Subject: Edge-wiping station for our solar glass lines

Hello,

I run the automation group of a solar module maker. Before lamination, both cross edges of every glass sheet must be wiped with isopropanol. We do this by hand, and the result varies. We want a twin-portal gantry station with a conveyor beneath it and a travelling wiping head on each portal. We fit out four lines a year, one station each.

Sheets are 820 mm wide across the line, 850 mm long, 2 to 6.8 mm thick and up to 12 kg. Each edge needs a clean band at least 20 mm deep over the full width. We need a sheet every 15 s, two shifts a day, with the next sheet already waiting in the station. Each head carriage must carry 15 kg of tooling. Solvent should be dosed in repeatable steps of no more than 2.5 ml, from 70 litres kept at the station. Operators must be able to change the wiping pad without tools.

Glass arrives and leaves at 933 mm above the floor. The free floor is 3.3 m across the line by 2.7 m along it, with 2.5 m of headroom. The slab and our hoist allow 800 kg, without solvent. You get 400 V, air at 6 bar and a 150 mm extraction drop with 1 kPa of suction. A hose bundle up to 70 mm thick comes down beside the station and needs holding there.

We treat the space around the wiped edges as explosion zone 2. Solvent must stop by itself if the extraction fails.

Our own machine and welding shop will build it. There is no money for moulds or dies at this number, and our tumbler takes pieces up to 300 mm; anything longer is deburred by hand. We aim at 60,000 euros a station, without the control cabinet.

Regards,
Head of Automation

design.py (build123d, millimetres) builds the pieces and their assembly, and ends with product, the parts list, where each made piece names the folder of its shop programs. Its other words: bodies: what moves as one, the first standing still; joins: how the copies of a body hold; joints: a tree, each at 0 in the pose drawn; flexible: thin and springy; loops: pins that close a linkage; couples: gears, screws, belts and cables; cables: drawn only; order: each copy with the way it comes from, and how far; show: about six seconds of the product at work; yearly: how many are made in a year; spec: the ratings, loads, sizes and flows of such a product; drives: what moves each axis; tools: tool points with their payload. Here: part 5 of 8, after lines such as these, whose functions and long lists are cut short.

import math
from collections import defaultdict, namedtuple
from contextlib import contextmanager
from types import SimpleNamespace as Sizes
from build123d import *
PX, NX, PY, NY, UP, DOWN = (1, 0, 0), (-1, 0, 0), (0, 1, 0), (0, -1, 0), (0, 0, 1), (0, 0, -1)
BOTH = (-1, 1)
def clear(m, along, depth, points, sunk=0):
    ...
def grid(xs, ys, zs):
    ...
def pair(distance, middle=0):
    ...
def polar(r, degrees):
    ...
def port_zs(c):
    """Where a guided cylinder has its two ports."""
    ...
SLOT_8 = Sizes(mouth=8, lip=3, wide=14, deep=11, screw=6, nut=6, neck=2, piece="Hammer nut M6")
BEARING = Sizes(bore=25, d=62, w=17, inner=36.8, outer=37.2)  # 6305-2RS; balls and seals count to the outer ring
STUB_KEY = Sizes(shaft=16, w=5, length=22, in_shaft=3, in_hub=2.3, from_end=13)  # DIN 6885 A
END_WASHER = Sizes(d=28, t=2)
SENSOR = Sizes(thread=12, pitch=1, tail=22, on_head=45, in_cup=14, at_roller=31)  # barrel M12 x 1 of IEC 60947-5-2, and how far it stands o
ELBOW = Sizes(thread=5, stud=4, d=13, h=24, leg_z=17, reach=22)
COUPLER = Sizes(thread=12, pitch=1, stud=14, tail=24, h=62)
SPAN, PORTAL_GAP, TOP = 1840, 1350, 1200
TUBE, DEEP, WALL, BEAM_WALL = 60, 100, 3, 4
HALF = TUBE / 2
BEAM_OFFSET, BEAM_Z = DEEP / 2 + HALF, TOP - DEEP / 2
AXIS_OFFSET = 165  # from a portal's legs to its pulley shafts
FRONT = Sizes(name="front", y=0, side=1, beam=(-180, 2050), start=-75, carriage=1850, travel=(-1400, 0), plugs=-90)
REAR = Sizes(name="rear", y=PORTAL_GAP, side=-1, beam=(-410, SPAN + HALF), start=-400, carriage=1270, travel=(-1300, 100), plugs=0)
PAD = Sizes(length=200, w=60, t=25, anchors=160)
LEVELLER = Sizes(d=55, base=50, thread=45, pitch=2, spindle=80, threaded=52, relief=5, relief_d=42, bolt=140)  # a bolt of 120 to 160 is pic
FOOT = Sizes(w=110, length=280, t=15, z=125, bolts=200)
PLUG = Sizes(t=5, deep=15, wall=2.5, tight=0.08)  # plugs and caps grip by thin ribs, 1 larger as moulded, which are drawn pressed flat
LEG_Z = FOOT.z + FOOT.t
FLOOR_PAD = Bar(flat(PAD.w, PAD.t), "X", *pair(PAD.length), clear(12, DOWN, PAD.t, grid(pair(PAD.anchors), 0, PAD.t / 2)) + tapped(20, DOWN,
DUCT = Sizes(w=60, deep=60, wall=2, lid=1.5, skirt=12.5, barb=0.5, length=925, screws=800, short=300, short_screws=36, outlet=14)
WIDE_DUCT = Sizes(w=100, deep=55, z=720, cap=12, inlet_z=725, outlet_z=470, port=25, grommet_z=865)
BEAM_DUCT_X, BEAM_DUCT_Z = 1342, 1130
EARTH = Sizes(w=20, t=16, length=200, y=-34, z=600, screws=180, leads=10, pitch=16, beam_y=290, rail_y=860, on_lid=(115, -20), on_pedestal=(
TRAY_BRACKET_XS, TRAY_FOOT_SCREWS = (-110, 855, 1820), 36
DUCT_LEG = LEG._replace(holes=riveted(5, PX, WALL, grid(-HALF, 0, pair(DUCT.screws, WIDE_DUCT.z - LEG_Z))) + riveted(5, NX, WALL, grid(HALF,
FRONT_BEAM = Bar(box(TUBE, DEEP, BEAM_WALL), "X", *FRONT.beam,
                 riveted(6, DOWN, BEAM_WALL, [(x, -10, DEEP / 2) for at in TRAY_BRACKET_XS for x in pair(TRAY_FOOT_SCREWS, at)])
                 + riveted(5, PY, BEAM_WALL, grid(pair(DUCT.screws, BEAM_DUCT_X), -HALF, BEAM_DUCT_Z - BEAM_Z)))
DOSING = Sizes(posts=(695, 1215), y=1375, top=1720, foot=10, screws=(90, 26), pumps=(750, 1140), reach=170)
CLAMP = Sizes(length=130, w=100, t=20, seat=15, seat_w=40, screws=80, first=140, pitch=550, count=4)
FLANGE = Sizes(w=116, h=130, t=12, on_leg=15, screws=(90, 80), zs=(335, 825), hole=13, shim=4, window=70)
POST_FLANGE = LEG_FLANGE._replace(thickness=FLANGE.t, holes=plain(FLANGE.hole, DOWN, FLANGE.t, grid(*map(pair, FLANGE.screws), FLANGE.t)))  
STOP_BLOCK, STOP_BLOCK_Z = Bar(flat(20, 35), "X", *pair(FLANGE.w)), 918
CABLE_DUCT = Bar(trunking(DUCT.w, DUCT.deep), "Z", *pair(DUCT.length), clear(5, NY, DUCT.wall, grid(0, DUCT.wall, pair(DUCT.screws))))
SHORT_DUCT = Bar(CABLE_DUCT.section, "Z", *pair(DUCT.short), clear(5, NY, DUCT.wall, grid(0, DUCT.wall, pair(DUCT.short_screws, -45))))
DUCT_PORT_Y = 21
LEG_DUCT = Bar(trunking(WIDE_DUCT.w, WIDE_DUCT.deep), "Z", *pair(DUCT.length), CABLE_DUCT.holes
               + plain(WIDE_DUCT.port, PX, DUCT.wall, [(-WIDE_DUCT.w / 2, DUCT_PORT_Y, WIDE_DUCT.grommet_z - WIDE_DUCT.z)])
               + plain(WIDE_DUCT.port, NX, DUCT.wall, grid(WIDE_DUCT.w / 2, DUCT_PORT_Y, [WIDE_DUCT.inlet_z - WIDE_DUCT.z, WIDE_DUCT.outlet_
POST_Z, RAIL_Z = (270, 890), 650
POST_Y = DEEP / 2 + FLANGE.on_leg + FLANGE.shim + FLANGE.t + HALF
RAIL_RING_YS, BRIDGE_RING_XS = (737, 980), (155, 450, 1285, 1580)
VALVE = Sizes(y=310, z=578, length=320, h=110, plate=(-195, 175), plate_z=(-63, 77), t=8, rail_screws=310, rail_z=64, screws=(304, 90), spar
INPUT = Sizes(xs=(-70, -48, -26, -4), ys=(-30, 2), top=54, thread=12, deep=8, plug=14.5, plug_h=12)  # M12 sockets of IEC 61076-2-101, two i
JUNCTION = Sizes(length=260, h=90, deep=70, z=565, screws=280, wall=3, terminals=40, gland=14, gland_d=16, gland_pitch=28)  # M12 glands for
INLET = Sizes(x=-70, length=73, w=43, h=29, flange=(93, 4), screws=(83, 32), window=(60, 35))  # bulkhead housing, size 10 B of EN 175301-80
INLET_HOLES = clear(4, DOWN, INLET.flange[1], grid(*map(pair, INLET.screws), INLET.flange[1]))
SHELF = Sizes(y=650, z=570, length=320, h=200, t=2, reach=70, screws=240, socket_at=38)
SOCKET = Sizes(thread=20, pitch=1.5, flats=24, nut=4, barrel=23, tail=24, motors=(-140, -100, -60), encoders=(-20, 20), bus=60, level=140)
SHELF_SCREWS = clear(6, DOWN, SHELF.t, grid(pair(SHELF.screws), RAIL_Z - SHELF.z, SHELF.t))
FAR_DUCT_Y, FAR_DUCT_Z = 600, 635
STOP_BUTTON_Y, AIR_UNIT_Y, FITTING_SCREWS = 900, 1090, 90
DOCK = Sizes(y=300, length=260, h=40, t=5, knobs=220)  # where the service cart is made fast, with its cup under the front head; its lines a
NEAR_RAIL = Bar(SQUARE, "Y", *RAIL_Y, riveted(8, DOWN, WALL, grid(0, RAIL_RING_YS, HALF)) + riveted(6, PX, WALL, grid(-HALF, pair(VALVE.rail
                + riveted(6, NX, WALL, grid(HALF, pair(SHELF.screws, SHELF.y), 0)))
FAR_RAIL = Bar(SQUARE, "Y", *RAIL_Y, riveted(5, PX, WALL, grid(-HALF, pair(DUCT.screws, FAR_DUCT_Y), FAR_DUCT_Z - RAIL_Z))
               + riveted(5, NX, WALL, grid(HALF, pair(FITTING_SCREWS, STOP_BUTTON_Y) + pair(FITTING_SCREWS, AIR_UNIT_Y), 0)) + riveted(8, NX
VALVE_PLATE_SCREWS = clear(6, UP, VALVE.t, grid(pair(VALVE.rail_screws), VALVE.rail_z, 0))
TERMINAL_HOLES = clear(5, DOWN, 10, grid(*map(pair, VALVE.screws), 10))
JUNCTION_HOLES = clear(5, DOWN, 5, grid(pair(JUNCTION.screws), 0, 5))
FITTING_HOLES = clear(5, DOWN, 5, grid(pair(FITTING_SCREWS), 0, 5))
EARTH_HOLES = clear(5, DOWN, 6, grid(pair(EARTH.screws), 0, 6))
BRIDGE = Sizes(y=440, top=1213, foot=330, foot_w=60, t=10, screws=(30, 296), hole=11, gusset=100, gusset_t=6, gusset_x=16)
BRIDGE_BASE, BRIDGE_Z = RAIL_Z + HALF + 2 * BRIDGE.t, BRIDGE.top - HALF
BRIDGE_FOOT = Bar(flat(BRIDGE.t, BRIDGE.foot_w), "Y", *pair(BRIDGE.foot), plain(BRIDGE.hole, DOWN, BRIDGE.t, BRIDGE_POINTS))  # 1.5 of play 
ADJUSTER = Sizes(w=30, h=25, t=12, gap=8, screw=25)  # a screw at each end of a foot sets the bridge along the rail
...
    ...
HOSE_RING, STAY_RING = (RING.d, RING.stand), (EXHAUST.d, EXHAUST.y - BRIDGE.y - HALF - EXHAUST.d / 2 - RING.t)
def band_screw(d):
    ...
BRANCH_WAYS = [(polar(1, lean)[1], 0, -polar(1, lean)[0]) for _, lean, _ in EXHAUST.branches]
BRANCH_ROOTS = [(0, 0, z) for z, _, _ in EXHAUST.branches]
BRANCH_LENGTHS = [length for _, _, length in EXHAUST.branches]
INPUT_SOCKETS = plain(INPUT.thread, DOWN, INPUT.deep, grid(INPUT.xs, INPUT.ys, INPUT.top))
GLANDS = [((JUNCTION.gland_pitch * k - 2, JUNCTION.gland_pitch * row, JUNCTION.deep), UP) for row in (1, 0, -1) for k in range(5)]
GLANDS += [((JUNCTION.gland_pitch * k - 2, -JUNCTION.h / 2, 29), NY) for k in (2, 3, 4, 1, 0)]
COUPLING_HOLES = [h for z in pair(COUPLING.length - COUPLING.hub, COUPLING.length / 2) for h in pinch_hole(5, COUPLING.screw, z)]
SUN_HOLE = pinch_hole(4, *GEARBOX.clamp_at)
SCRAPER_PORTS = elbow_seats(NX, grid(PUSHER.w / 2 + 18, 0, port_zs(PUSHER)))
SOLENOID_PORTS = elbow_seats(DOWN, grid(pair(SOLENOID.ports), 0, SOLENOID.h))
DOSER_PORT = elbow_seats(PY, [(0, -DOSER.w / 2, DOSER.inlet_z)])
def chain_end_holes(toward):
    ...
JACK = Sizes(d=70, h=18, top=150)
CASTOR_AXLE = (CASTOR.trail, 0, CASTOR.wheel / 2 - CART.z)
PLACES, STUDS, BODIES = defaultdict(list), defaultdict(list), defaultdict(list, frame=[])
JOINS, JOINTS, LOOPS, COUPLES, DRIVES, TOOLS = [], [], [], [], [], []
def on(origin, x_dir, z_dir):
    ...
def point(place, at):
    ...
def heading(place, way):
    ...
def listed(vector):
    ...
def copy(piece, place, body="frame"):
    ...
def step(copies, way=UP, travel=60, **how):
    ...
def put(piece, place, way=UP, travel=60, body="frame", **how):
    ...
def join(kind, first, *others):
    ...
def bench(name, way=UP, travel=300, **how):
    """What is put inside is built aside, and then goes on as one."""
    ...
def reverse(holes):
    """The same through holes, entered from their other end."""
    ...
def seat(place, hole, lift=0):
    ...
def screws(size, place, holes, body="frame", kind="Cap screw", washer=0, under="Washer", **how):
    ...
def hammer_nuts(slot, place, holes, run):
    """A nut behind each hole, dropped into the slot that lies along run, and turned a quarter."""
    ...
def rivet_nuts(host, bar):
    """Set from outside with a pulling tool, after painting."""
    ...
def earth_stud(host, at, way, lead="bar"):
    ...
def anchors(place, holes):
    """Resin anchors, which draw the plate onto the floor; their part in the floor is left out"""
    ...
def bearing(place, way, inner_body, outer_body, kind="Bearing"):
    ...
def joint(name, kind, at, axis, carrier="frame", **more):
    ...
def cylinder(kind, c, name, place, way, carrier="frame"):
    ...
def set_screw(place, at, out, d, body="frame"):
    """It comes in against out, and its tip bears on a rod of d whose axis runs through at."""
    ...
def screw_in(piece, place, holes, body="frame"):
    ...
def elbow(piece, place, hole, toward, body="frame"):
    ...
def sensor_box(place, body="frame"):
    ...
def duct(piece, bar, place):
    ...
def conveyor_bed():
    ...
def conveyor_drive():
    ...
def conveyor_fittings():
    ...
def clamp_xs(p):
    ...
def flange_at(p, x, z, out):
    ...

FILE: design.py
def portal(p):
    inward, beam_y = (0, p.side, 0), p.y + p.side * BEAM_OFFSET
    feet = [Pos(x, y, 0) for x in (0, SPAN) for y in pair(FOOT.bolts, p.y)]
    for foot in feet:
        put("Floor pad", foot * Pos(0, 0, PAD.t / 2))
    step([copy("Leveller base", foot * Pos(0, 0, PAD.t)) for foot in feet])
    step([copy("Leveller spindle", foot * Pos(0, 0, FOOT.z - LEVELLER.spindle)) for foot in feet])
    with bench(f"{p.name} portal", UP, TOP):
        beam, legs = put(f"{p.name.title()} beam", Pos(0, beam_y, BEAM_Z)), []
        join("weld", beam, *step([copy("Axis seat", Pos(x, beam_y, TOP + CLAMP.seat / 2)) for x in clamp_xs(p)]))  # MAG fillets, as all frame welds
        for x in (0, SPAN):
            leg = put("Duct leg" if (x, p) == (0, FRONT) else "Leg", Pos(x, p.y, LEG_Z), -Vector(inward))
            join("weld", leg, beam, put("Foot plate", Pos(x, p.y, FOOT.z), DOWN), *step([copy("Leg flange", flange_at(p, x, z, 0)) for z in FLANGE.zs], inward))
            if p is REAR:
                join("weld", leg, put("Stop block", Pos(x, p.y - (DEEP + STOP_BLOCK.section["w"]) / 2, STOP_BLOCK_Z), inward))
            legs.append(leg)
        earth_stud(beam, (p.beam[0] + EARTH.from_beam_end, beam_y, TOP), UP, "strap")
        if p is REAR:
            earth_stud(legs[0], (HALF, p.y, EARTH.z), PX)
            join("weld", beam, *step([copy("Dosing seat", Pos(x, beam_y, TOP + DOSING.foot / 2)) for x in DOSING.posts]))
        else:
            rivet_nuts(beam, FRONT_BEAM)
            rivet_nuts(legs[0], DUCT_LEG)
        for x, leg in zip((0, SPAN), legs):
            join("press", put("Tube plug", Pos(x, p.y, TOP - PLUG.t)), leg)
    step([copy("Washer M20", foot * Pos(0, 0, LEG_Z)) for foot in feet])
    step([copy("Leveller bolt", foot * Pos(0, 0, LEG_Z + 3)) for foot in feet], UP, LEVELLER.bolt + 5)


def side_frames():
    out = FLANGE.on_leg + FLANGE.shim
    for x, name, bar, way in ((0, "Near rail", NEAR_RAIL, NX), (SPAN, "Far rail", FAR_RAIL, PX)):
        with bench(name.lower(), way):
            rail = put(name, Pos(x, 0, RAIL_Z))
            join("weld", rail, put("Bridge seat", Pos(x, BRIDGE.y, RAIL_Z + HALF + BRIDGE.t / 2)))
            for turn in (0, 180):
                join("weld", rail, put("Adjuster block", Pos(x, BRIDGE.y, RAIL_Z + HALF) * Rot(0, 0, turn) * Pos(0, (BRIDGE.foot + ADJUSTER.t) / 2 + ADJUSTER.gap)))
            for p in (FRONT, REAR):
                post = put("Side post", Pos(x, p.y + p.side * POST_Y, POST_Z[0]), (0, -p.side, 0))
                join("weld", post, rail, *step([copy("Post flange", flange_at(p, x, z, out)) for z in FLANGE.zs], (0, -p.side, 0)))
            if bar is NEAR_RAIL:
                earth_stud(rail, (HALF, EARTH.rail_y, RAIL_Z), PX)
            rivet_nuts(rail, bar)
        for p in (FRONT, REAR):
            for z in FLANGE.zs:
                put("Flange shim", flange_at(p, x, z, FLANGE.on_leg), way, FLANGE.w + 10)
                for s in BOTH:
                    screws("M10x30", flange_at(p, x, z, out), [h for h in POST_FLANGE.holes if s * h.at[0] > 0], washer=2, path=[[0, p.side * 35, 0], [s * 150, 0, 0]])


def anchor_station():
    """Last, once the frames are bolted up and the conveyor is lined up with the heads, the floor is drilled through pads and feet."""
    for place in PLACES["Floor pad"]:
        anchors(place, FLOOR_PAD.holes[:2])
    for place in PLACES["Swivel foot"]:
        anchors(place, LUG_HOLE)


def across(p, x, v=0, z=0):
    """A place on portal p's axis; its y points toward the carriage."""
    return Pos(x, p.y + p.side * (AXIS_OFFSET + v), z) * Rot(0, 0, 90 - 90 * p.side)


def pulley_set(piece, place, body):
    with bench(body + " shaft", UP, 150):
        shaft = put(piece, place, body=body)
        for z, way in ((HOUSING.upper, UP), (HOUSING.lower, DOWN)):
            join("press", bearing(place * Pos(0, 0, z - BEARING.w), way, body, "frame")[0], shaft)
            if way == UP:
                put("Bearing spacer", place * Pos(0, 0, HOUSING.lower), DOWN, 80)
        put("Key", place * Pos(0, 0, PULLEY_Z), heading(place, PX), body=body)
        if piece == "Drive shaft":
            put("Stub key", place * Pos(0, 0, SHAFT.end + STUB_KEY.from_end), heading(place, PX), body=body)
    put("Bore circlip", place * Pos(0, 0, HOUSING.upper))
    pulley = put("Axis pulley", place * Pos(0, 0, PULLEY_Z), body=body)
    end = place * Pos(0, 0, PULLEY_Z + PULLEY.w / 2)
    put("End washer", end, body=body)
    screws("M5x12", end, clear(5, DOWN, END_WASHER.t, [(0, 0, END_WASHER.t)]), body, "Button screw")
    joint(body, "hinge", point(place, (0, 0, HOUSING.lower)), UP)
    return shaft, pulley


def servo_stack(p, place, shaft, slide, turning):
    rotor = joint(f"{p.name} rotor", "hinge", point(place, (0, 0, -HOUSING.drive - GEARBOX.length)), UP)
    gearbox, motor = place * Pos(0, 0, -HOUSING.drive), servo_at(p)
    hubs = place * Pos(0, 0, COUPLING.z + COUPLING.length / 2) * Rot(90 - 90 * p.side, 0, 0) * Pos(0, 0, -COUPLING.length / 2)
    coupling = put("Coupling", hubs, DOWN, 100, turning)
    _, carrier, sun = step([copy("Gearbox case", gearbox), copy("Gearbox carrier", gearbox, turning), copy("Gearbox sun", gearbox, rotor)], DOWN)
    for h in GEARBOX_HOLES:
        screws("M5x16", gearbox, [h], path=[[0, 0, -20], [h.at[0], h.at[1], 0]])
    servo = step([copy("Servo stator", motor), copy("Servo rotor", motor, rotor)], DOWN)
    for h in SERVO_HOLES:
        screws("M5x16", motor, [h])
    screws("M5x16", hubs, COUPLING_HOLES, turning, path=[[80, 0, 0]])
    screws("M4x16", gearbox, SUN_HOLE, rotor, path=[[60, 0, 0]])
    join("clamp", coupling, shaft, carrier)
    join("clamp", sun, servo[1])
    COUPLES.append({"follows": rotor, "drive": turning, "ratio": GEARBOX.ratio, "between": [sun, carrier], "unit": True})
    DRIVES.append({"joint": slide, "by": servo, "rated": 340, "peak": 1000, "speed": 1025})  # 1.27 N m x 10 x 0.88 on 205 mm a turn


def servo_at(p):
    return Pos(across(p, p.start - HOUSING.w / 2, 0, HOUSING_Z - HOUSING.drive - GEARBOX.length).position) * Rot(0, 0, p.plugs)


def switch_xs(p):
    """Near limit, home and far limit; each senses the end of a guide block."""
    reach = (BLOCK.apart + BLOCK.length) / 2 + 10
    return p.carriage + p.travel[0] - reach, p.carriage + p.travel[1] - reach + 10, p.carriage + p.travel[1] + reach


def belt_axis(p):
    inward, middle = (0, p.side, 0), p.start + AXIS.length / 2
    slide = joint(f"{p.name} traverse", "slide", across(p, p.carriage, AXIS.front + RAIL.t, RAIL.z).position, PX, range=list(p.travel))
    turning, idling = f"{p.name} pulley", f"{p.name} return pulley"
    drive = Pos(across(p, p.start - HOUSING.w / 2, 0, HOUSING_Z).position)
    idle = Pos(AXIS.length + HOUSING.w, 0, 0) * drive * Rot(0, 0, 180)
    clamps = [across(p, x, AXIS.top_slot - CLAMP_REACH / 2, AXIS_TOP + CLAMP.t / 2) for x in clamp_xs(p)]
    with bench(f"{p.name} axis", UP, 500):
        put("Axis profile", across(p, middle, 0, AXIS.z))
        rail = across(p, middle, AXIS.front, RAIL.z)
        put("Guide rail", rail, inward)
        screws("M4x20", rail, RAIL_HOLES)
        step([copy("Guide block", across(p, x, AXIS.front, RAIL.z), slide) for x in pair(BLOCK.apart, p.carriage)], PX, 700)
        for piece, place, side in ((f"{p.name.title()} drive housing", drive, p.side), ("Return housing", idle, -p.side)):
            with bench(f"{p.name} {piece.split()[-2].lower()} end", heading(place, NX), 80):
                housing = put(piece, place)
                join("glue", put("Belt cap", place * on((0, side * HOUSING.w / 2, PULLEY_Z), PX, (0, side, 0)), inward), housing)
            screws("M5x110", place, tie_holes(side))
        shaft, pulley = pulley_set("Drive shaft", drive, turning)
        _, idler = pulley_set("Return shaft", idle, idling)
        grips = [across(p, p.carriage, PULLEY.d / 2 + BELT.t, BELT.z) * on((x, 0, 0), PX, PY) for x in GRIP_XS]
        plate, _ = step([copy("Belt plate", grip * Pos(0, 0, -BELT.t), slide) for grip in grips], inward)
        belt = put("Axis belt", across(p, middle, 0, BELT.z), in_place="threaded")  # an open length with an end in each clamp; drawn closed and at rest
        for grip in grips:
            put("Belt block", grip, inward, body=slide)
            screws("M4x25", grip, PINCH_SCREWS, slide)
        screws("M6x110", grips[0], DRAW_HOLE, slide)  # draws the second clamp toward the first, to 1000 N in the belt, the drive's peak
        put("Lock nut M6", grips[1] * on((GRIP.length / 2, 0, GRIP.draw), PY, PX), heading(grips[1], PX), 20, slide)
        carriage = across(p, p.carriage, CARRIAGE_BACK + CARRIAGE.t / 2, CARRIAGE.z)
        with bench(f"{p.name} carriage", inward, 60):
            put("Carriage plate", carriage, body=slide)
            holders = [carriage * Pos(x, -CARRIAGE.t / 2, BUFFER.z - CARRIAGE.z) for x in BUFFER_XS]
            step([copy("Buffer holder", holder, slide) for holder in holders], -Vector(inward))
            screws("M6x16", carriage, BUFFER_SCREWS, slide)
            for s, holder in zip(BOTH, holders):
                put("Buffer", holder * on((s * BUFFER.holder / 2, BUFFER.across - CARRIAGE_BACK, 0), UP, (s, 0, 0)), heading(holder, (s, 0, 0)), body=slide)
        screws("M6x12", carriage, BLOCK_SCREWS, slide)
        screws("M6x16", carriage, GRIP_SCREWS + SLOT_SCREWS, slide)  # the second clamp is screwed fast in its slot once the belt is tensioned
        for place in (drive, idle):
            put("Housing lid", place)
            screws("M4x12", place, HOUSING_LID.holes, kind="Button screw")
        COUPLES.append({"follows": turning, "drive": slide, "ratio": -p.side * 360 / (PULLEY.teeth * PULLEY.pitch), "between": [pulley, plate], "belt": belt})
        COUPLES.append({"follows": idling, "drive": turning, "between": [idler, pulley], "belt": belt})
        for x in switch_xs(p):
            switch = across(p, x, AXIS.low_slot, AXIS.z - AXIS.h / 2)
            hammer_nuts(SLOT_8, switch, SWITCH_HOLE, PX)
            put("Limit switch", switch, DOWN)
            screws("M6x20", switch, SWITCH_HOLE)
        for clamp in clamps:
            hammer_nuts(SLOT_8, clamp, CLAMP_SLOT_HOLES, PX)
            put("Axis clamp", clamp)
            screws("M6x20", clamp, CLAMP_SLOT_HOLES)
    for clamp in clamps:  # shimmed on the welded seats until the rail runs true; the shims are left out
        screws("M8x25", clamp, CLAMP_SEAT_HOLES)
    servo_stack(p, drive, shaft, slide, turning)


def lift_at(p):
    return across(p, p.carriage, UPRIGHT_BACK - LIFT.t / 2, LIFT.z)


def upright_at(p):
    return across(p, p.carriage, UPRIGHT_BACK, LIFT.z) * on((0, 0, 0), NX, PY)


def head_bar_at(p):
    return lift_at(p) * Pos(0, 0, HEAD_Z - LIFT.z)


def wiper(p, lift):
    under = head_bar_at(p)
    place, valve = under * Pos(0, 0, WIPER_Z - HEAD_Z), under * Pos(0, 0, -HEAD.pillar)
    felt = place * Pos(0, 0, WIPER.pocket[2] - WIPER.felt)
    step([copy("Head pillar", valve * Pos(x, 0, 0), lift) for x in pair(HEAD.pillars)], DOWN)
    with bench(f"{p.name} wiper", DOWN, 80):
        holder = put("Wiper block", place, body=lift)
        step([copy("Dosing valve", valve, lift), copy("Dosing coil", valve * Pos(0, 0, DOSER.h), lift)])
        elbow("Solvent elbow", valve, DOSER_PORT[0], PX, lift)
    screws("M6x90", place, WIPER_SCREWS, lift)
    join("press", put("Felt pad", felt, DOWN, body=lift), holder)  # plucked out by hand when it is spent
    TOOLS.append({"on": holder, "at": listed(felt.position), "payload_kg": 15})  # the tooling that lift and carriage are rated for; the glass stays on the belts


def probes(p, lift):
    top = head_bar_at(p) * Pos(PROBE.x, 0, 0)
    put("Probe rod", top, DOWN, body=lift)
    set_screw(top, (0, 0, HEAD.t / 2), PY, PROBE.rod, lift)
    for z, turn in reversed(PROBE.settings):
        place = top * Pos(0, 0, z) * Rot(0, 0, turn)
        with bench(f"{p.name} probe at {z}", DOWN, 100):
            put("Probe block", place, body=lift)
            screw_in("Head sensor", place, PROBE_SEAT, lift)
        put("Thumb screw", place * on((0, -PROBE.rod / 2 - THUMB.stud, 0), PX, NY), heading(place, NY), 15, lift)

def head(p):
    inward, slide = (0, p.side, 0), f"{p.name} traverse"
    bar, arm = head_bar_at(p) * Pos(0, 0, HEAD.t / 2), head_bar_at(p) * Pos(FILTER.x, 0, -HEAD.t / 2)
    with bench(f"{p.name} head", inward, 20):
        lift = cylinder("Lift", LIFT, f"{p.name} lift", lift_at(p), UP, slide)
        put("Head bar", bar, DOWN, body=lift)
        screws("M6x16", bar, HEAD_SCREWS, lift)
        wiper(p, lift)
        probes(p, lift)
        put("Filter arm", arm, DOWN, body=lift)
        screws("M5x30", bar, FILTER_ARM_SCREWS, lift)
        put("Solvent filter", arm * Pos(0, FILTER.y, -HEAD.t / 2), DOWN, body=lift)
        screws("M5x20", arm, FILTER_SCREWS, lift)
    put("Head upright", upright_at(p), inward, body=slide)
    screws("M6x60", upright_at(p), UPRIGHT_SCREWS, slide)
    sensor_box(upright_at(p) * Pos(0, UPRIGHT.box_z, UPRIGHT.t), slide)
    x, z = p.carriage - p.side * DRIVER.offset, CHAIN_TOP + DRIVER.t / 2
    if p is FRONT:
        put("Chain arm", across(p, x, UPRIGHT_BACK - DRIVER.reach, z), body=slide)
        screws("M6x20", upright_at(p), ARM_SCREWS, slide)
    else:
        angle, bracket = across(p, x, UPRIGHT_BACK, BOW_Z) * Rot(180, 0, 0), across(p, x, UPRIGHT_BACK + UPRIGHT.t, z) * Rot(0, CLUSTER.lean, 0) * Pos(0, 0, -CLUSTER.screw_z)
        put("Hose holder", angle, body=slide)
        put("Coupling bracket", bracket, inward, body=slide)
        screws("M6x25", bracket, CLUSTER_SCREWS, slide)
        for piece, hole in zip(HEAD_LINES, CLUSTER_SEATS):
            screw_in(piece, bracket, [hole], slide)
        put("Hose gland", seat(angle, HOSE_HOLDER.holes[-1]), body=slide)


def chain_hinges():
    """Each hinge of the energy chain from the fixed end on: x toward the next one, z into the loop."""
    place, hinges = on((CHAIN.x, TRAY.y, CHAIN_Z), NX, UP), []
    for k in range(2 * CHAIN.run + 4):
        place = place * Rot(0, -CHAIN.bend * (CHAIN.run <= k < CHAIN.run + 4), 0)
        hinges.append(place)
        place = place * Pos(CHAIN.pitch, 0, 0)
    return hinges


def link_body(k):
    return "frame" if k < CHAIN.run else f"chain {k - CHAIN.run + 1}"


def energy_chain():
    for x in TRAY_BRACKET_XS:
        bracket = Pos(x, BEAM_OFFSET, TOP)
        put("Tray bracket", bracket)
        screws("M6x16", bracket, TRAY_FOOT_HOLES)
        with bench(f"tray arm at {x}", UP, 120):
            join("weld", put("Tray lug", bracket * Pos(0, HALF + TRAY.lug[1] / 2)), put("Tray arm", Pos(x, TRAY.y, TRAY.z - TRAY_ARM.section["w"] / 2), PY))
        screws("M8x16", bracket, reverse(TRAY_LUG_HOLES), washer=1.6)
    tray, (*links, last), slide = Pos(TRAY_MIDDLE, TRAY.y, TRAY.z), chain_hinges(), "front traverse"
    put("Chain tray", tray)
    screws("M5x10", tray, TRAY_SCREWS, kind="Button screw")
    put("Chain fixed end", links[0])
    screws("M5x12", links[0], chain_end_holes(-1), kind="Button screw")
    for k, place in enumerate(links):
        put("Chain link", place, body=link_body(k), in_place="opened")  # its cheeks are sprung over the pins of the one before
    put("Chain moving end", last, body=slide, in_place="opened")
    screws("M5x12", last, chain_end_holes(1), slide, kind="Button screw")
    for k, place in list(enumerate(links))[CHAIN.run:]:
        joint(link_body(k), "hinge", place.position, PY, link_body(k - 1), range=[-CHAIN.bend, 0] if k < CHAIN.run + 4 else [-3, CHAIN.bend], limp=True)
    LOOPS.append({"between": [link_body(len(links) - 1), slide], "at": listed(last.position), "axis": list(PY)})


def hose_clamps(places):
    for place in places:
        put("Hose clamp", place)
        screws("M6x16", place, ear_hole(*HOSE_RING))


def bridge():
    feet = [Pos(x, BRIDGE.y, BRIDGE_BASE - BRIDGE.t / 2) for x in (0, SPAN)]
    with bench("hose bridge", UP, 1000):
        beam = put("Bridge beam", on((0, BRIDGE.y, BRIDGE_Z), UP, PX))
        for x, foot, s in zip((0, SPAN), feet, (1, -1)):
            post, sole = put("Suction post" if x else "Bridge post", on((x, BRIDGE.y, BRIDGE_BASE), (s, 0, 0), UP), DOWN, 100), put("Bridge foot", foot, DOWN)
            join("weld", post, beam, sole)
            if x == 0:
                earth_stud(post, (HALF, BRIDGE.y, BRIDGE_BASE + BRIDGE.gusset), PX)
            for t in BOTH:
                join("weld", put("Bridge gusset", on((x + s * BRIDGE.gusset_x - t * BRIDGE.gusset_t / 2, BRIDGE.y + t * HALF, BRIDGE_BASE), (0, t, 0), (t, 0, 0)), (0, t, 0), 150), post, sole)
        join("weld", post, *step([copy("Bridge spigot", on((SPAN - HALF, BRIDGE.y, z), PY, PX)) for z in SPIGOT.zs], NX))
        join("weld", beam, *step([copy("Bridge spigot", Pos(x, BRIDGE.y, BRIDGE_Z - HALF)) for x in SPIGOT.necks], DOWN))
        mast = put("Mast", Pos(MAST_X, BRIDGE.y, BRIDGE.top))
        hanger = put("Duct hanger", Pos(HANGER_X, BRIDGE.y, SHORT_DUCT_Z), DOWN)
        join("weld", beam, mast, hanger)
        for t in BOTH:
            join("weld", put("Mast gusset", on((MAST_X + t * DEEP / 2, BRIDGE.y + t * BRIDGE.gusset_t / 2, BRIDGE.top), (t, 0, 0), (0, -t, 0)), PY), mast, beam)
        join("press", put("Tube plug", Pos(MAST_X, BRIDGE.y, MAST_TOP) * Rot(0, 0, 90)), mast)
        for host, bar in ((beam, BRIDGE_BEAM), (mast, MAST), (hanger, DUCT_HANGER), (post, SUCTION_POST)):
            rivet_nuts(host, bar)
        hose_clamps(Pos(x, BRIDGE.y, BRIDGE.top) * Rot(0, 0, 90) for x in BRIDGE_RING_XS)
        extraction()
    for foot in feet:
        screws("M8x20", foot, BRIDGE_FOOT.holes, washer=2, under="Wide washer")
    for place in PLACES["Adjuster block"]:
        put(f"Cap screw M8x{ADJUSTER.screw}", seat(place, ADJUSTER_BLOCK.holes[0], ADJUSTER.screw - ADJUSTER.t - ADJUSTER.gap), heading(place, PY), ADJUSTER.screw)
    screw_in("Suction switch", PLACES["Suction post"][0], SUCTION_SWITCH_SEAT)
    duct("Cable duct", CABLE_DUCT, on((MAST_DUCT_X, BRIDGE.y - HALF, MAST_DUCT_Z), NX, UP))
    duct("Short duct", SHORT_DUCT, on((HANGER_X - HALF, BRIDGE.y + 45, SHORT_DUCT_Z), DOWN, PY))


def damper(name, fork, root, way, side):
    """Shut as drawn: the arm lies across the branch."""
    body = on(root, PY, way)
    spindle = body * on((0, 0, DAMPER.spindle_z), PY, PX)
    arm = spindle * Pos(0, 0, DAMPER.arm_x + DAMPER.arm_t / 2) * Rot(0, 90 - 90 * side, 0) * Pos(0, 0, -DAMPER.arm_t / 2)
    ring, top = body * Rot(0, 0, 90 * side), spindle * Pos(0, 0, DAMPER.arm_x + DAMPER.arm_t)
    band = put("Branch clamp", ring, way, 30)
    with bench(name, way, 30):
        valve, flap = step([copy("Damper body", body), copy("Damper flap", spindle, name)])
        wing = put("Wing screw", body * on((DAMPER.screw_x, DAMPER.spindle / 2 + DAMPER.screw, DAMPER.spindle_z), UP, PY), heading(body, PY))
        put("Damper arm", arm, PY, body=name)
        put("Washer M6", top, PY, body=name)
        put("Lock nut M6", top * Pos(0, 0, 1.6), PY, body=name)
        if side > 0:
            put("Damper lever", arm * Pos(0, 0, -LEVER.t), heading(arm, NX), body=name)
            screws("M5x16", arm, LEVER_SCREWS, name)
    screws("M6x30", ring, band_screw(EXHAUST.branch))
    join("clamp", band, fork, valve)
    joint(name, "hinge", spindle.position, (0, side, 0), range=[0, 90], holds_by=[wing, flap])


def extraction():
    level = lambda z: Pos(EXHAUST.x, EXHAUST.y, z)
    stays = step([copy("Pipe stay", on((EXHAUST.x, BRIDGE.y + HALF, z), PX, PY)) for z in EXHAUST.stays], PY)
    upper = fork = put("Exhaust fork", level(EXHAUST.joints[2]), path=[[0, 0, -130], [0, 300, 0]])
    for z, below in zip(EXHAUST.joints[:0:-1], EXHAUST.joints[-2::-1]):
        band = put("Band clamp", level(z), path=[[0, 0, -15], [0, 300, 0]])
        lower = put("Exhaust pipe", level(below), DOWN, 600)
        join("clamp", band, upper, lower)
        upper = lower
    band = put("Band clamp", level(EXHAUST.joints[0]), DOWN)
    with bench("suction hood", DOWN):
        hood, spigot = put("Suction hood", on((HOOD.x, EXHAUST.y, HOOD.top), PX, DOWN)), put("Hood spigot", level(HOOD.top))
        bar = put("Suction bar", Pos(0, SUCTION_Y, HOOD.bar_z), NY)
        join("weld", bar, *step([copy("Hose spigot", Pos(x, BRIDGE.y, HOOD.bar_z + HOOD.bar_h / 2 + SPIGOT.length)) for x in SPIGOT.necks]))
        join("weld", hood, spigot, bar, put("Hood floor", Pos(HOOD.x, EXHAUST.y, HOOD.top - HOOD.h - HOOD.t), DOWN))
        tab = on((TAB.x, BRIDGE.y - HALF, HOOD.bar_z + HOOD.bar_h / 2), PX, NY)
        join("weld", put("Suction tab", tab), bar)
        for x, s in zip(HOOD.bar, BOTH):
            join("press", put("Bar plug", on((x, SUCTION_Y, HOOD.bar_z), PY, (s, 0, 0)), (s, 0, 0)), bar)
    screws("M6x16", tab, SUCTION_TAB.holes)
    for place in PLACES["Band clamp"]:
        screws("M6x30", place, band_screw(EXHAUST.d))
    for place in PLACES["Pipe stay"]:
        screws("M6x16", place, ear_hole(*STAY_RING))
    join("clamp", band, upper, spigot)
    join("clamp", stays[0], upper)
    join("clamp", stays[1], fork)
    for name, root, way, length, side in zip(("near damper", "far damper"), BRANCH_ROOTS, BRANCH_WAYS, BRANCH_LENGTHS, (1, -1)):
        damper(name, fork, point(level(EXHAUST.joints[2]), Vector(root) + Vector(way) * length), way, side)


TERMINAL_AT = on((-HALF - VALVE.t, VALVE.y, VALVE.z), NY, NX)


def frame_fittings():
    leg_duct = on((-HALF, 0, WIDE_DUCT.z), PY, UP)
    base = duct("Leg duct", LEG_DUCT, leg_duct)
    for s in BOTH:
        join("press", put("Duct cap", leg_duct * on((0, 0, s * DUCT.length / 2), (s, 0, 0), (0, 0, s)), (0, 0, s), 30), base)
    join("snap", put("Duct grommet", leg_duct * on(LEG_DUCT.holes[2].at, PY, NX), NY), base)
    for h in LEG_DUCT.holes[3:]:
        join("snap", put("Cable grommet", leg_duct * on(h.at, PY, PX), PY, 15), base)
    beam_duct = on((BEAM_DUCT_X, DEEP / 2, BEAM_DUCT_Z), UP, PX)
    join("press", duct("Cable duct", CABLE_DUCT, beam_duct), put("Narrow duct cap", beam_duct * on((0, 0, -DUCT.length / 2), NX, DOWN), NX, 30))
    duct("Cable duct", CABLE_DUCT, on((SPAN - HALF, FAR_DUCT_Y, FAR_DUCT_Z), DOWN, PY))
    hose_clamps(Pos(0, y, RAIL_Z + HALF) for y in RAIL_RING_YS)
    plate = on((-HALF - VALVE.t, VALVE.y, VALVE.z), PY, PX)
    put("Valve plate", plate, NX)
    screws("M6x20", plate, VALVE_PLATE_SCREWS)
    put("Valve terminal", TERMINAL_AT, NX)
    screws("M5x16", TERMINAL_AT, TERMINAL_HOLES)
    step([copy("Sensor plug", seat(TERMINAL_AT, h)) for h in INPUT_SOCKETS], NX, 20)
    button = on((SPAN + HALF, STOP_BUTTON_Y, RAIL_Z), PY, PX)
    step([copy("Stop button", button), copy("Stop mushroom", button * Pos(0, 0, 55))], PX)
    screws("M5x16", button, FITTING_HOLES, kind="Button screw")
    for piece, place, holes in (("Junction box", on((-HALF, VALVE.y, JUNCTION.z), PY, PX), JUNCTION_HOLES), ("Air unit", on((SPAN + HALF, AIR_UNIT_Y, RAIL_Z), PY, PX), FITTING_HOLES),
                                ("Earth bar", on((HALF, EARTH.y, EARTH.z), UP, PX), EARTH_HOLES)):
        put(piece, place, PX, 100)
        screws("M5x12" if holes is JUNCTION_HOLES else "M5x16", place, holes, kind="Button screw")
    inlet = on((JUNCTION.deep - HALF, VALVE.y + INLET.x, JUNCTION.z), PY, PX)
    put("Power inlet", inlet, PX)
    screws("M4x12", inlet, INLET_HOLES, kind="Button screw")
    shelf = on((HALF, SHELF.y, SHELF.z), PY, PX)
    with bench("socket shelf", PX, 100):
        earth_stud(put("Socket shelf", shelf), (HALF + SHELF.t, SHELF.y, RAIL_Z), PX)
        for piece, xs in (("Motor socket", SOCKET.motors), ("Encoder socket", SOCKET.encoders), ("Bus socket", [SOCKET.bus]), ("Level socket", [SOCKET.level])):
            sockets = [shelf * on((x, -SHELF.h / 2, SHELF.socket_at), PX, NY) for x in xs]
            step([copy(piece, place) for place in sockets], DOWN, 30)
            step([copy("Socket nut", place * Pos(0, 0, -SHELF.t - SOCKET.nut)) for place in sockets], UP, 30)
    screws("M6x16", shelf, SHELF_SCREWS, washer=1.6)


def metering_unit(name, shelf):
    cover, stack = shelf * on((METER.face - PUMP_COVER.thickness, 0, -METER.cover[1] / 2), PY, PX), shelf * Pos(*METER.axis)
    yoke, body = stack * Pos(0, 0, METER.yoke_z), stack * Pos(0, 0, METER.body_z)
    ram, top = yoke * Pos(0, 0, METER.yoke_h), body * Pos(0, 0, METER.body_h)
    put("Pump bracket", shelf * on((METER.face, 0, 0), PY, PX), DOWN)
    screws("M6x25", shelf, SHELF_BRACKET_HOLES)
    put("Pump cover", cover, NX, 130)
    screws("M5x10", cover, COVER_SCREWS, kind="Button screw")
    with bench(f"{name} drive", NX, 60):
        put("Metering yoke", yoke)
        cylinder("Metering", COMPACT, name, ram, UP)
        screws("M4x55", ram, COMPACT_SCREWS)
        put("Plunger", ram * Pos(0, 0, -COMPACT.nose - PLUNGER.length), DOWN, body=name)
    screws("M5x50", yoke, YOKE_SCREWS)
    with bench(f"{name} body", DOWN, 60):
        join("press", put("Metering body", body), put("Plunger seal", top * Pos(0, 0, -PLUNGER.seal[1] / 2)))  # squeezed 20%
        put("Seal plate", top)
        screws("M4x12", top, GLAND_SCREWS, kind="Button screw")
        for piece, hole in zip(("Inlet check valve", "Outlet check valve"), CHECK_SEATS):
            screw_in(piece, body, [hole])
    screws("M5x50", body, BODY_SCREWS)  # tightened once the plunger has centred the body


def hose_gallows(shelf, k):
    foot = shelf * Pos(GALLOWS.x, GALLOWS.ys[k], METER.plate)
    clamp, arm = foot * Pos(0, 0, GALLOWS.arm_z - METER.plate), shelf * Pos(GALLOWS.x + GALLOWS.arm_x, 0, GALLOWS.arm_z)
    end = arm * Pos(0, GALLOWS.head_y, 0)
    put("Rod foot", foot)
    screws("M6x20", shelf, SHELF_FOOT_HOLES[k:k + 2])
    put("Hose rod", foot, UP, 80)
    set_screw(foot, (0, 0, GALLOWS.set_z), PX, GALLOWS.rod)
    put("Cross clamp", clamp, UP, 200)
    set_screw(clamp, (0, 0, 0), NX, GALLOWS.rod)
    put("Hose arm", arm, PY, 200)
    set_screw(clamp, (GALLOWS.arm_x, 0, 0), UP, GALLOWS.arm)
    put("Arm head", end, NY)
    set_screw(end, (0, -ARM_SOCKET / 2, 0), UP, GALLOWS.arm)
    put("Guide tube", end * Pos(0, GALLOWS.guide_y, 0), UP, 100)
    put("Star knob", end * on((0, GALLOWS.guide_y - GALLOWS.guide / 2 - KNOB.stud, 0), PX, NY), NY)


def dosing_stand():
    feet = [Pos(x, PORTAL_GAP - BEAM_OFFSET, TOP + DOSING.foot) for x in DOSING.posts]
    with bench("dosing frame"):
        beam = put("Dosing beam", Pos(0, DOSING.y, DOSING.top - HALF))
        for x, foot in zip(DOSING.posts, feet):
            join("weld", put("Dosing post", Pos(x, DOSING.y, TOP + 2 * DOSING.foot), DOWN), beam, put("Dosing foot", foot, DOWN))
        rivet_nuts(beam, DOSING_BEAM)
    for foot in feet:
        screws("M8x20", foot, DOSING_FOOT.holes[:4], washer=1.6)
    for k, (x, p) in enumerate(zip(DOSING.pumps, (REAR, FRONT))):
        shelf = Pos(x, DOSING.y + DOSING.reach, DOSING.top)
        put("Pump shelf", shelf)
        screws("M6x25", shelf, SHELF_FRAME_HOLES)
        screw_in("Quick coupling", shelf, SHELF_COUPLER_SEAT)
        if p is REAR:
            put("Hose gland", seat(shelf, PUMP_SHELF.holes[-1]))
        hose_gallows(shelf, k)
        metering_unit(f"{p.name} metering", shelf)
    put("Air regulator", Pos(REGULATOR.x, DOSING.y, DOSING.top))


LID_AT = Pos(TANK.x, TANK.y, LID_Z)
VALVE_AT = LID_AT * Pos(*PUMP.at) * on((0, -PUMP.base / 2, PUMP.port_z), PX, NY)


def container():
    floor = Pos(TANK.x, TANK.y, 0)
    with bench("container", NX, 100):
        bottom = put("Tank floor", floor)
        walls = [put("Tank wall", floor * Rot(0, 0, turn) * on((-TANK.w / 2, TANK.t / 2, TANK.floor + TANK.h / 2), PY, PX), UP, TANK.h + 10) for turn in (0, 180)]
        join("weld", bottom, *walls)  # TIG, tight
        join("weld", *walls)
        earth_stud(walls[1], point(floor, (TANK.w / 2, 0, TANK.h - 60)), PX)
        rim = join("weld", put("Tank rim", floor * Pos(0, 0, TANK.floor + TANK.h)), *walls)
        join("rests", container_lid(), rim)
    bar = floor * Pos(0, TANK_BAR_Y, TANK.floor + TANK_BAR.section["h"] / 2)
    put("Tank bar", bar)
    anchors(bar, TANK_BAR.holes)


def container_lid():
    under, pump, filler = LID_AT * Rot(180, 0, 0), LID_AT * Pos(*PUMP.at), LID_AT * Pos(*FILLER.at) * Rot(0, 0, FILLER.heading)
    with bench("container lid", UP, TANK.h):
        lid, elbow = put("Tank lid", under), put("Filler elbow", filler)
        join("weld", lid, elbow, put("Suction tube", pump, DOWN))
        earth_stud(lid, point(LID_AT, (*EARTH.on_lid, 0)), UP)
        gasket = join("glue", put("Lid gasket", LID_AT * Pos(0, 0, -TANK.t - TANK.gasket), DOWN), lid)
        join("press", put("Filler cap", filler * on((FILLER.reach + 10, 0, FILLER.rise), PY, PX), heading(filler, PX), 80), elbow)
        with bench("pump"):
            foot, motor = step([copy("Pump head", pump), copy("Pump motor", pump)])
            join("snap", put("O ring", pump * Pos(0, 0, PUMP.seal_z), DOWN, 20), foot)  # squeezed 20% on the suction tube
            lever = VALVE_AT * on((-BALL_VALVE.stem, 0, BALL_VALVE.at), PY, NX)
            valve = step([copy("Ball valve", VALVE_AT), copy("Valve lever", lever, "ball valve")], NY)
            joint("ball valve", "hinge", lever.position, PX, range=[0, 90], holds_by=valve)  # shut as drawn
            join("press", put("Pump cap", pump * Pos(0, 0, PUMP.h + 8)), motor)
        screws("M6x12", under, LID_PUMP_HOLES)
        step([copy("Handle", LID_AT * Pos(0, y)) for y in pair(HANDLE.apart)])
        screws("M8x12", under, LID_HANDLE_HOLES)
        put("Level switch", LID_AT * Pos(*LEVEL_AT, -TANK.t), DOWN)
        put("Nut M12", LID_AT * Pos(*LEVEL_AT))
    return gasket


def column():
    floor = Pos(PILLAR.x, PILLAR.y, 0)
    with bench("column", NX):
        base, tube = put("Column base", floor), put("Column", floor * Pos(0, 0, PILLAR.t))
        join("weld", tube, base, put("Column cap", floor * Pos(0, 0, PILLAR.top)), put("Column pad", floor * on((-PILLAR.w / 2, *PILLAR.pad_at), NY, NX), NX))
        for turn in (45, 135, 225, 315):
            place = floor * Rot(0, 0, turn) * on((COLUMN_CORNER, PILLAR.gusset_t / 2, PILLAR.t), PX, NY)
            join("weld", put("Column gusset", place, heading(place, PX), 300), tube, base)
        rivet_nuts(tube, COLUMN)
    anchors(floor, COLUMN_BASE.holes)
    holders = [floor * Pos(PILLAR.w / 2, HOLDER.y, z) for z in HOLDER.zs]
    for holder in holders:
        put("Holder block", holder, PX)
        screws("M8x90", holder, HOLDER_SCREWS)
    with bench("column rail", PY):
        put("Column rail", floor * Pos(PILLAR.w / 2 + HOLDER.rail_x, HOLDER.y + (HOLDER.w + STRUT) / 2, HOLDER.rail[0]))
        for holder in holders:
            hammer_nuts(SLOT_8, holder, HOLDER_RAIL_HOLE, UP)
    for holder in holders:
        screws("M6x60", holder, HOLDER_RAIL_HOLE)
    nose = holders[1] * on((HOLDER.length, 0, 0), PY, PX)
    put("Peg stud", nose * Pos(0, 0, PEG.stud - HOLDER.stud), PX)
    put("Hose peg", nose, PX, 30)
    for holder in holders[::2]:
        ring = holder * Pos(HOLDER.length + TRUMPET_RING.plate[1] + TRUMPET_RING.foot, 0, 0)
        saddle = ring * Rot(0, 0, 180)
        put("Holder plate", holder * Pos(HOLDER.length + TRUMPET_RING.plate[1] / 2, 0, 0), PX)
        put("Trumpet saddle", saddle, PX)
        screws("M6x40", saddle, RING_FOOT_HOLES, washer=1.6)
        put("Hose trumpet", ring, PX)
        put("Trumpet cap", ring, PX)
        screws("M6x40", ring, RING_EAR_HOLES, washer=1.6)
        step([copy("Lock nut M6", seat(saddle, h)) for h in RING_EAR_HOLES], NX, 15)
    hook = holders[-1] * on((HOLDER.length, 0, 0), PY, PX)
    put("Support grip", hook, PX)  # laced round the bundle on site
    screws("M12x25", hook, clear(12, DOWN, SUPPORT.eye_t, [(0, 0, SUPPORT.eye_t)]))


STATION_AT = Pos(STATION.x, STATION.y, STATION.z)


def cleaning_station():
    cup, ram = STATION_AT * Pos(0, 0, STATION.base), STATION_AT * on((SCRAPER.x, SCRAPER.y, SCRAPER.z), UP, NY)
    post, blade = cup * Pos(SCRAPER.x, SCRAPER_POST_Y, 0), STATION_AT * on((0, SCRAPER.y + PUSHER.gap + PUSHER.yoke + SCRAPER.t, 0), PX, NY)
    valve = post * Pos(0, 0, SCRAPER.cover[2])
    with bench("cleaning station", UP, 60):
        put("Station base", STATION_AT)
        put("Drip cup", cup)
        screws("M6x25", STATION_AT, CUP_SCREWS)
        screw_in("Drain fitting", cup, DRAIN_SEAT)
        put("Scraper post", post)
        screws("M6x25", STATION_AT, SCRAPER_POST_SCREWS)
        slide = cylinder("Scraper", PUSHER, "scraper", ram, UP)
        screws("M5x20", post, SCRAPER_CYLINDER_SCREWS)
        put("Scraper", blade, UP, 80, slide)
        screws("M6x20", blade, SCRAPER_BLADE.holes, slide)
        put("Cup lid", cup * Pos(0, 0, CUP.h))
        for y in CHEEK_YS:
            cheek = cup * Pos(0, y, CUP.h + CUP.lid + CUP.cheek[2] / 2)
            put("Splash cheek", cheek)
            screws("M5x30", cheek, SPLASH_CHEEK.holes)
        screw_in("Drop sensor", cup, BARRIER_SEATS)
        sensor_box(cup * on((-CUP.length / 2, 0, CUP.barrier[1]), NY, NX))
        put("Station cover", cup * on((SCRAPER.x, COVER_Y, SCRAPER.cover[2]), PX, DOWN), UP, 100)
        put("Station valve", valve)
        screws("M4x35", valve, SOLENOID_SCREWS)
        for place, ports, ways in ((ram, SCRAPER_PORTS, (PY, NY)), (valve, SOLENOID_PORTS, (NX, PX))):
            for port, way in zip(ports, ways):
                elbow("Air elbow", place, port, way)
    screws("M6x20", STATION_AT, STATION_SCREWS)

def service_cart():
    deck, riser = Pos(*CART.deck_at, CART.z), Pos(CART.x, CART.y, CART.arm_z + HALF + CART.riser / 2)
    foot, dock = riser * Pos(0, 0, CART.riser / 2), Pos(SPAN + HALF + DOCK.t / 2, DOCK.y, RAIL_Z)
    with bench("service cart", PX, 500):
        plate = put("Cart deck", deck)
        post, arm = put("Cart post", Pos(CART.x, CART.post_y, CART.z + CART.t)), put("Cart arm", Pos(CART.x, CART.y, CART.arm_z))
        join("weld", post, plate, arm)
        rivet_nuts(arm, CART_ARM)
        for k, at in enumerate(grid(*map(pair, CART.castors), 0), 1):
            castor = deck * Pos(at)
            wheel, swivel = castor * on(CASTOR_AXLE, PX, PY), joint(f"swivel {k}", "hinge", point(castor, (0, 0, CASTOR.crown[1])), UP)
            step([copy("Castor plate", castor), copy("Castor fork", castor, swivel), copy("Castor wheel", wheel, joint(f"castor {k}", "hinge", wheel.position, PY, swivel))], DOWN)
            screws("M6x12", castor, CASTOR_HOLES)
        for x in pair(CART.jacks, CART.deck_at[0]):
            put("Jack foot", Pos(x, CART.deck_at[1], 0), DOWN, 80)
            put("Jack knob", Pos(x, CART.deck_at[1], JACK.top))
        put("Cart riser", riser)
        with bench("pedestal"):
            sole, channel = put("Pedestal foot", foot), put("Pedestal", on((PEDESTAL.x, PEDESTAL.y, sum(PEDESTAL_ZS) / 2), PY, PX))
            join("weld", channel, sole, put("Pedestal top", STATION_AT * Pos(0, 0, -PEDESTAL.top)), put("Dock bar", dock, NX))
            earth_stud(channel, (PEDESTAL.x, *EARTH.on_pedestal), NX)
        screws("M6x70", foot, PEDESTAL_FOOT.holes)
        cleaning_station()
        join("rests", put("Waste bottle", Pos(PEDESTAL.x + BOTTLE.x, PEDESTAL.y, PEDESTAL_ZS[0]), PX, 150), sole)
    step([copy("Star knob", seat(dock, h)) for h in DOCK_BAR.holes], PX, 30)


def roller_units():
    for k, (x, y, turn, hand, housing) in enumerate(ROLLER_PLACES, 1):
        floor = Pos(x, y, 0) * Rot(0, 0, turn)
        side = floor * Pos(0, 0, ROLLER.z) * Rot(0, 90 - 90 * hand, 0)  # its x points to the wheel
        arm, holder, out = side * Pos(ROLLER_SIDE + ROLLER.arm[1] / 2, 0, 0), side * Pos(0, ROLLER.holder_y, 0), heading(side, PX)
        wheel = side * on((WHEEL_X, ROLLER.reach, 0), PY, PX)
        turning = joint(f"roller {k}", "hinge", wheel.position, out)
        with bench(f"roller unit {k}"):
            rivet_nuts(join("weld", put("Roller post", floor), put("Roller foot", floor, DOWN)), ROLLER_POST)
            put("Roller arm", arm, out)
            screws("M5x16", arm, ROLLER_POST_SCREWS)
            with bench(f"pulse sensor {k}", UP, 80):
                put("Sensor holder", holder)
                screw_in("Pulse sensor", holder, PULSE_SEAT)
            screws("M5x16", arm, ROLLER_HOLDER_SCREWS)
            put(housing, floor * on((hand * ROLLER_SIDE, ROLLER.reach, (ROLLER.tall if "Tall" in housing else ROLLER.low) / 2), UP, (-hand, 0, 0)), UP, 100)
            put("Roller block", side * Pos(ROLLER_SIDE - ROLLER.cover[2], ROLLER.reach, 0), -out)  # the plain bearing
            screws("M5x20", arm, ROLLER_BLOCK_SCREWS)
            put("Roller sleeve", wheel * Pos(0, 0, -ROLLER.sleeve[1]), out, body=turning)
            put("Pulse wheel", wheel * Pos(0, 0, -ROLLER.sleeve[1] - PULSE.t), -out, body=turning)
            put("Roller wheel", wheel, out, body=turning)
            screws("M8x60", wheel, clear(8, DOWN, ROLLER.w, [(0, 0, ROLLER.w)], ROLLER.sunk), turning)
    step([copy("Lead plug", on((x, y, LEAD_PLUG.d / 2), UP, Vector(polar(1, turn)))) for x, y, turn in LEAD_PLUG.places])


conveyor_bed()
conveyor_drive()
conveyor_fittings()
portal(FRONT)
portal(REAR)
side_frames()
bridge()
for each in (FRONT, REAR):
    belt_axis(each)
    head(each)
anchor_station()
energy_chain()
frame_fittings()
dosing_stand()
container()
column()
service_cart()
roller_units()

# ======================================================================== Cables and tubes
# The cabinet, with isolator, controller, drives and safety relay, is left out, as is the line's fence: its eight cables end at the inlet and at the sockets of the shelf.
# 230 V, 8 A peak from each of two servo drives, behind 10 A breakers and a type B residual-current device: a motor socket and a screened cable (4 x 1.5 mm2) each.
# 400 V, 1.1 A from the inverter, behind a 6 A breaker: the third motor socket and the gearmotor's screened cable (4 x 1.5 mm2). Each motor is earthed by the fourth core.
# 5 V, 0.2 A from each servo drive: an encoder socket and a screened cable of 8 cores each.
# The bus, 4 cores: from its socket to the valve terminal's node, and on to the coupler in the junction box.
# The inlet's 10 contacts carry 24 V only, fused at 4 A: 2 for bus nodes and sensors, 2 for the valves, 2 for the dump valve, 4 for the stop button's two channels.
# The junction box's coupler reads 6 limit switches, the pressure and suction switches, the reed switches of lifts, metering cylinders and scraper, 4 head sensors and the drop barrier,
#   and works the 2 dosing valves and the station's valve. A cable of 8 cores runs to the sensor box of each head and of the cleaning station, and earths it.
# The valve terminal's 16 inputs read both ends of the 4 pushers and the 4 stop cylinders. The belts start only when these and the lifts report clear.
# No solvent is pumped or dosed while the suction switch is open.
# The level sensor's 2 wires come from a barrier in the cabinet, by a blue socket and a blue lead of their own.
# The safety relay shuts the dosing valves, dumps the air, lets the drives brake, which takes 0.1 s, and then takes their torque off: stop category 1.
# Earth: from the inlet to the earth bar on the front portal, and from there to both conveyor beams, rear portal, side frame, bridge, socket shelf, container, lid and pedestal;
#   a strap from each portal to its axis.
# Air, 6 bar: air unit to valve terminal, station valve and the metering cylinders' regulator. Valves 1 and 2 work a pair of pushers each, 3 and 4 a stop each, the two halves of 5 a stroke of either
#   metering pump, 6 and 7 the lifts, 8 the container's pump, through a regulator set to 2 bar.
# Solvent: container to metering pumps to dosing valves; a dose is a counted number of strokes.
# Bundles are tied to the frame every 300 or so; the ties are left out

CABLES = []
AIR, LEAD, SIGNAL, SOLVENT, EARTH_COLOURS = "#2a6fd0 plastic", "black rubber", "#8d9190 plastic", "#34343a plastic", ("#b9a81c plastic", "#8fa31f plastic")
BARRIER_LEAD = "#6fb4e4 plastic"


def laid(corners, body="frame", radius=30):
    """A way of straights with rounded corners."""
    corners = [Vector(c) for c in corners]
    way = [(body, corners[0], corners[1] - corners[0])]
    for a, b, c in zip(corners, corners[1:], corners[2:]):
        r = min(radius, (b - a).length * (0.9 if a is corners[0] else 0.48), (c - b).length * (0.9 if c is corners[-1] else 0.48))
        way += [(body, b - (b - a).normalized() * r, b - a), (body, b + (c - b).normalized() * r, c - b)]
    return way + [(body, corners[-1], corners[-1] - corners[-2])]


def coil(centre, level, wide, high, turns, spread, body="frame", first=0):
    """Spare length in hanging turns: from the top, or so many quarters on, and first toward level."""
    level, up, way = Vector(level).normalized(), Vector(UP), []
    for k in range(round(4 * turns) + 1):
        (c, s), swell = polar(1, 90 * (k + first)), 9 * math.sin(1.9 * k)
        way.append((body, Vector(centre) + level * (wide + swell) * s + up * (high + swell) * c + level.cross(up) * spread * (k / (4 * turns) - 0.5), level * c - up * s))
    return way


def cable(d, finish, *ways):
    CABLES.append({"d": d, "finish": finish, "through": [[body, [round(v, 1) for v in at], listed(Vector(along).normalized())] for way in ways for body, at, along in way]})


CROSSING_Z, RISEN_X = STRAND_LOW - 10, 230
JUNCTION_AT = on((-HALF, VALVE.y, JUNCTION.z), PY, PX)


def gland(k):
    """The mouth of the junction box's k-th gland: fifteen on its inner face, then five under it."""
    at, way = GLANDS[k]
    return point(JUNCTION_AT, Vector(at) + Vector(way) * JUNCTION.gland)


def to_socket(piece, k, x, z):
    """From a run along the near rail, down into the gland of a socket on the shelf."""
    end = point(PLACES[piece][k], (0, 0, -SOCKET.tail))
    return [Vector(x, end.Y, z), end + Vector(0, 0, 30), end]


def from_gland(k):
    at = gland(k)
    return [at, Vector(150, at.Y, at.Z)] if GLANDS[k][1] == UP else [at, at - Vector(0, 0, 36), Vector(150, at.Y, at.Z - 36)]


def from_plug(k):
    """From a plug on the valve terminal, down its face, under it and in toward the conveyor."""
    at = point(PLACES["Sensor plug"][k], (0, 0, INPUT.plug_h))
    x, z = at.X - 15 - 5 * (k % 2), 494 - 5 * (k % 2)
    return [at, Vector(x, at.Y, at.Z), Vector(x, at.Y, z), Vector(150, at.Y, z)]


def from_valve(valve, port):
    """From a valve's port, under the junction box and in toward the conveyor."""
    at = point(TERMINAL_AT, (66.25 + 10.5 * valve, -VALVE.h / 2 - 12, (9, 20)[port]))
    z = at.Z - 28 - 8 * port
    return [at, Vector(at.X, at.Y, z), Vector(150 + 8 * port, at.Y, z)]


def along_the_bed(start, column, row, y):
    """Up to the bundle under the conveyor, and along it through its clamps as far as y."""
    x, z = LANE_X + 8 * column, LANE_Z + 8 * row
    return [*start, (RISEN_X, start[0].Y, z), (x, start[0].Y, z), (x, y, z)]


def across_the_bed(k):
    """Under the first centring unit and both conveyor beams; k is the place in the bundle."""
    y, step_x = CROSS_YS[0] - 70 + 9 * k, LANE_X - 42
    return [(RISEN_X, y, RAIL_Z), (step_x, y, RAIL_Z), (step_x, y, CROSSING_Z), (1660 + 9 * k, y, CROSSING_Z)]


def through_far_duct(k):
    """From the near end of the crossing to the rear mouth of the far rail's duct."""
    x, y = SPAN - HALF - DUCT.deep + 10 * k - 8, FAR_DUCT_Y - DUCT.length / 2 - 8 * k - 25
    return [*across_the_bed(k), (across_the_bed(k)[-1][0], y, FAR_DUCT_Z), (x, y, FAR_DUCT_Z), (x, AIR_UNIT_Y + 20, FAR_DUCT_Z), (x, AIR_UNIT_Y + 20, FAR_DUCT_Z - 75)]


def port_at(place, c, port):
    return point(place, (c.w / 2 + 18, 0, port_zs(c)[port]))


def leaving(place, at, way, body="frame"):
    """A cable's point at a fitting's mouth."""
    return [(body, point(place, at), heading(place, way))]


def entering(place, at, way, body="frame"):
    return leaving(place, at, -Vector(way), body)


ELBOW_MOUTH, SENSOR_TAIL = ((ELBOW.reach, 0, ELBOW.leg_z), PX), ((0, 0, SENSOR.tail), UP)
COUPLER_TOP, COUPLER_TAIL = ((0, 0, COUPLER.h), UP), ((0, 0, -COUPLER.tail), DOWN)


def servo_cables():
    for s, z, socket in zip((1, -1), SERVO.plug_zs, ("Motor socket", "Encoder socket")):
        front, rear = (point(servo_at(p), (SERVO.plug_length, -SERVO.plug_out, z)) for p in (FRONT, REAR))
        x, inlet, outlet, run = -HALF - DUCT_PORT_Y + 5 * s, WIDE_DUCT.inlet_z, WIDE_DUCT.outlet_z, HALF + 18 + 5 * s
        cable(8, LEAD, laid([front, (front.X, 70, front.Z), (front.X + 65, 70, front.Z - 20), (front.X + 65, 130, inlet + 30), (x, 130, inlet), (x, 10, inlet), (x, 10, outlet),
                             (x, 160, outlet), (run, 220, outlet - 20), (run, 455, outlet - 20), (run, 455, 575), *to_socket(socket, 0, run, 575)]))
        y, under = PORTAL_GAP - BEAM_OFFSET - 24 + 5 * s, TOP - DEEP - 6
        cable(8, LEAD, laid([rear, (rear.X + 35, rear.Y, rear.Z), (rear.X + 35, rear.Y + 70, rear.Z), (REAR.beam[0], y, rear.Z), (REAR.beam[0], y, under), (HALF + 6, y, under),
                             (HALF + 6, y, 600), (run, y - 120, 600), *to_socket(socket, 1, run, 600)]))


def to_cylinder(place, line, z):
    """From height z up to a small cylinder's first or second port or, as the third line, to its reed switches."""
    end = port_at(place, PUSHER, line) if line < 2 else point(place, (PUSHER.w / 2, 0, PUSHER.length / 2))
    knee = end + heading(place, PX) * (38, 22, 48)[line]
    return [Vector(knee.X, knee.Y, z), knee, end]


def under_the_bed(start, column, row, place, line):
    last = to_cylinder(place, line, LANE_Z + 8 * row)
    way = along_the_bed(start, column, row, last[0].Y)
    return laid([*(way if last[0].Y > CROSS_YS[0] else way[:-2]), *last])


def conveyor_cables():
    cylinders = PLACES["Pusher cylinder"]
    for valve, (first, second) in enumerate(zip(cylinders[::2], cylinders[1::2])):
        z = LANE_Z + 24 if valve < 2 else SLOT_ZS[0] - 10
        for port in (0, 1):
            cable(6, AIR, under_the_bed(from_valve(valve, port), valve - 2, 1 - port, first, port))
            cable(6, AIR, laid(to_cylinder(first, port, z)[::-1] + to_cylinder(second, port, z)))  # from a tee on the first cylinder's port
    for k, place in enumerate(cylinders):
        cable(4, SIGNAL, under_the_bed(from_plug(k), (k - 3.5) / 2, 3, place, 2))
    for k, y in enumerate(EYE_YS):
        start, z = from_gland(k), SPINE_Z + STRUT
        way = along_the_bed(start, k - 1, 2, y) if y > CROSS_YS[0] else along_the_bed(start, k - 1, 2, y)[:-1]
        cable(4, LEAD, laid([*way, (*way[-1][:2], z), (SPINE_X - 70, y, z), (SPINE_X - EYE.w / 2, y, z)]))
    box_at = Vector(GEARMOTOR.x, DRIVE_Y + GEARMOTOR.worm + 145, SHAFT_Z - 145)
    last = to_socket("Motor socket", 2, HALF + SHELF.socket_at, box_at.Z)
    cable(9, LEAD, laid([box_at, (box_at.X, last[0].Y, box_at.Z), *last]))
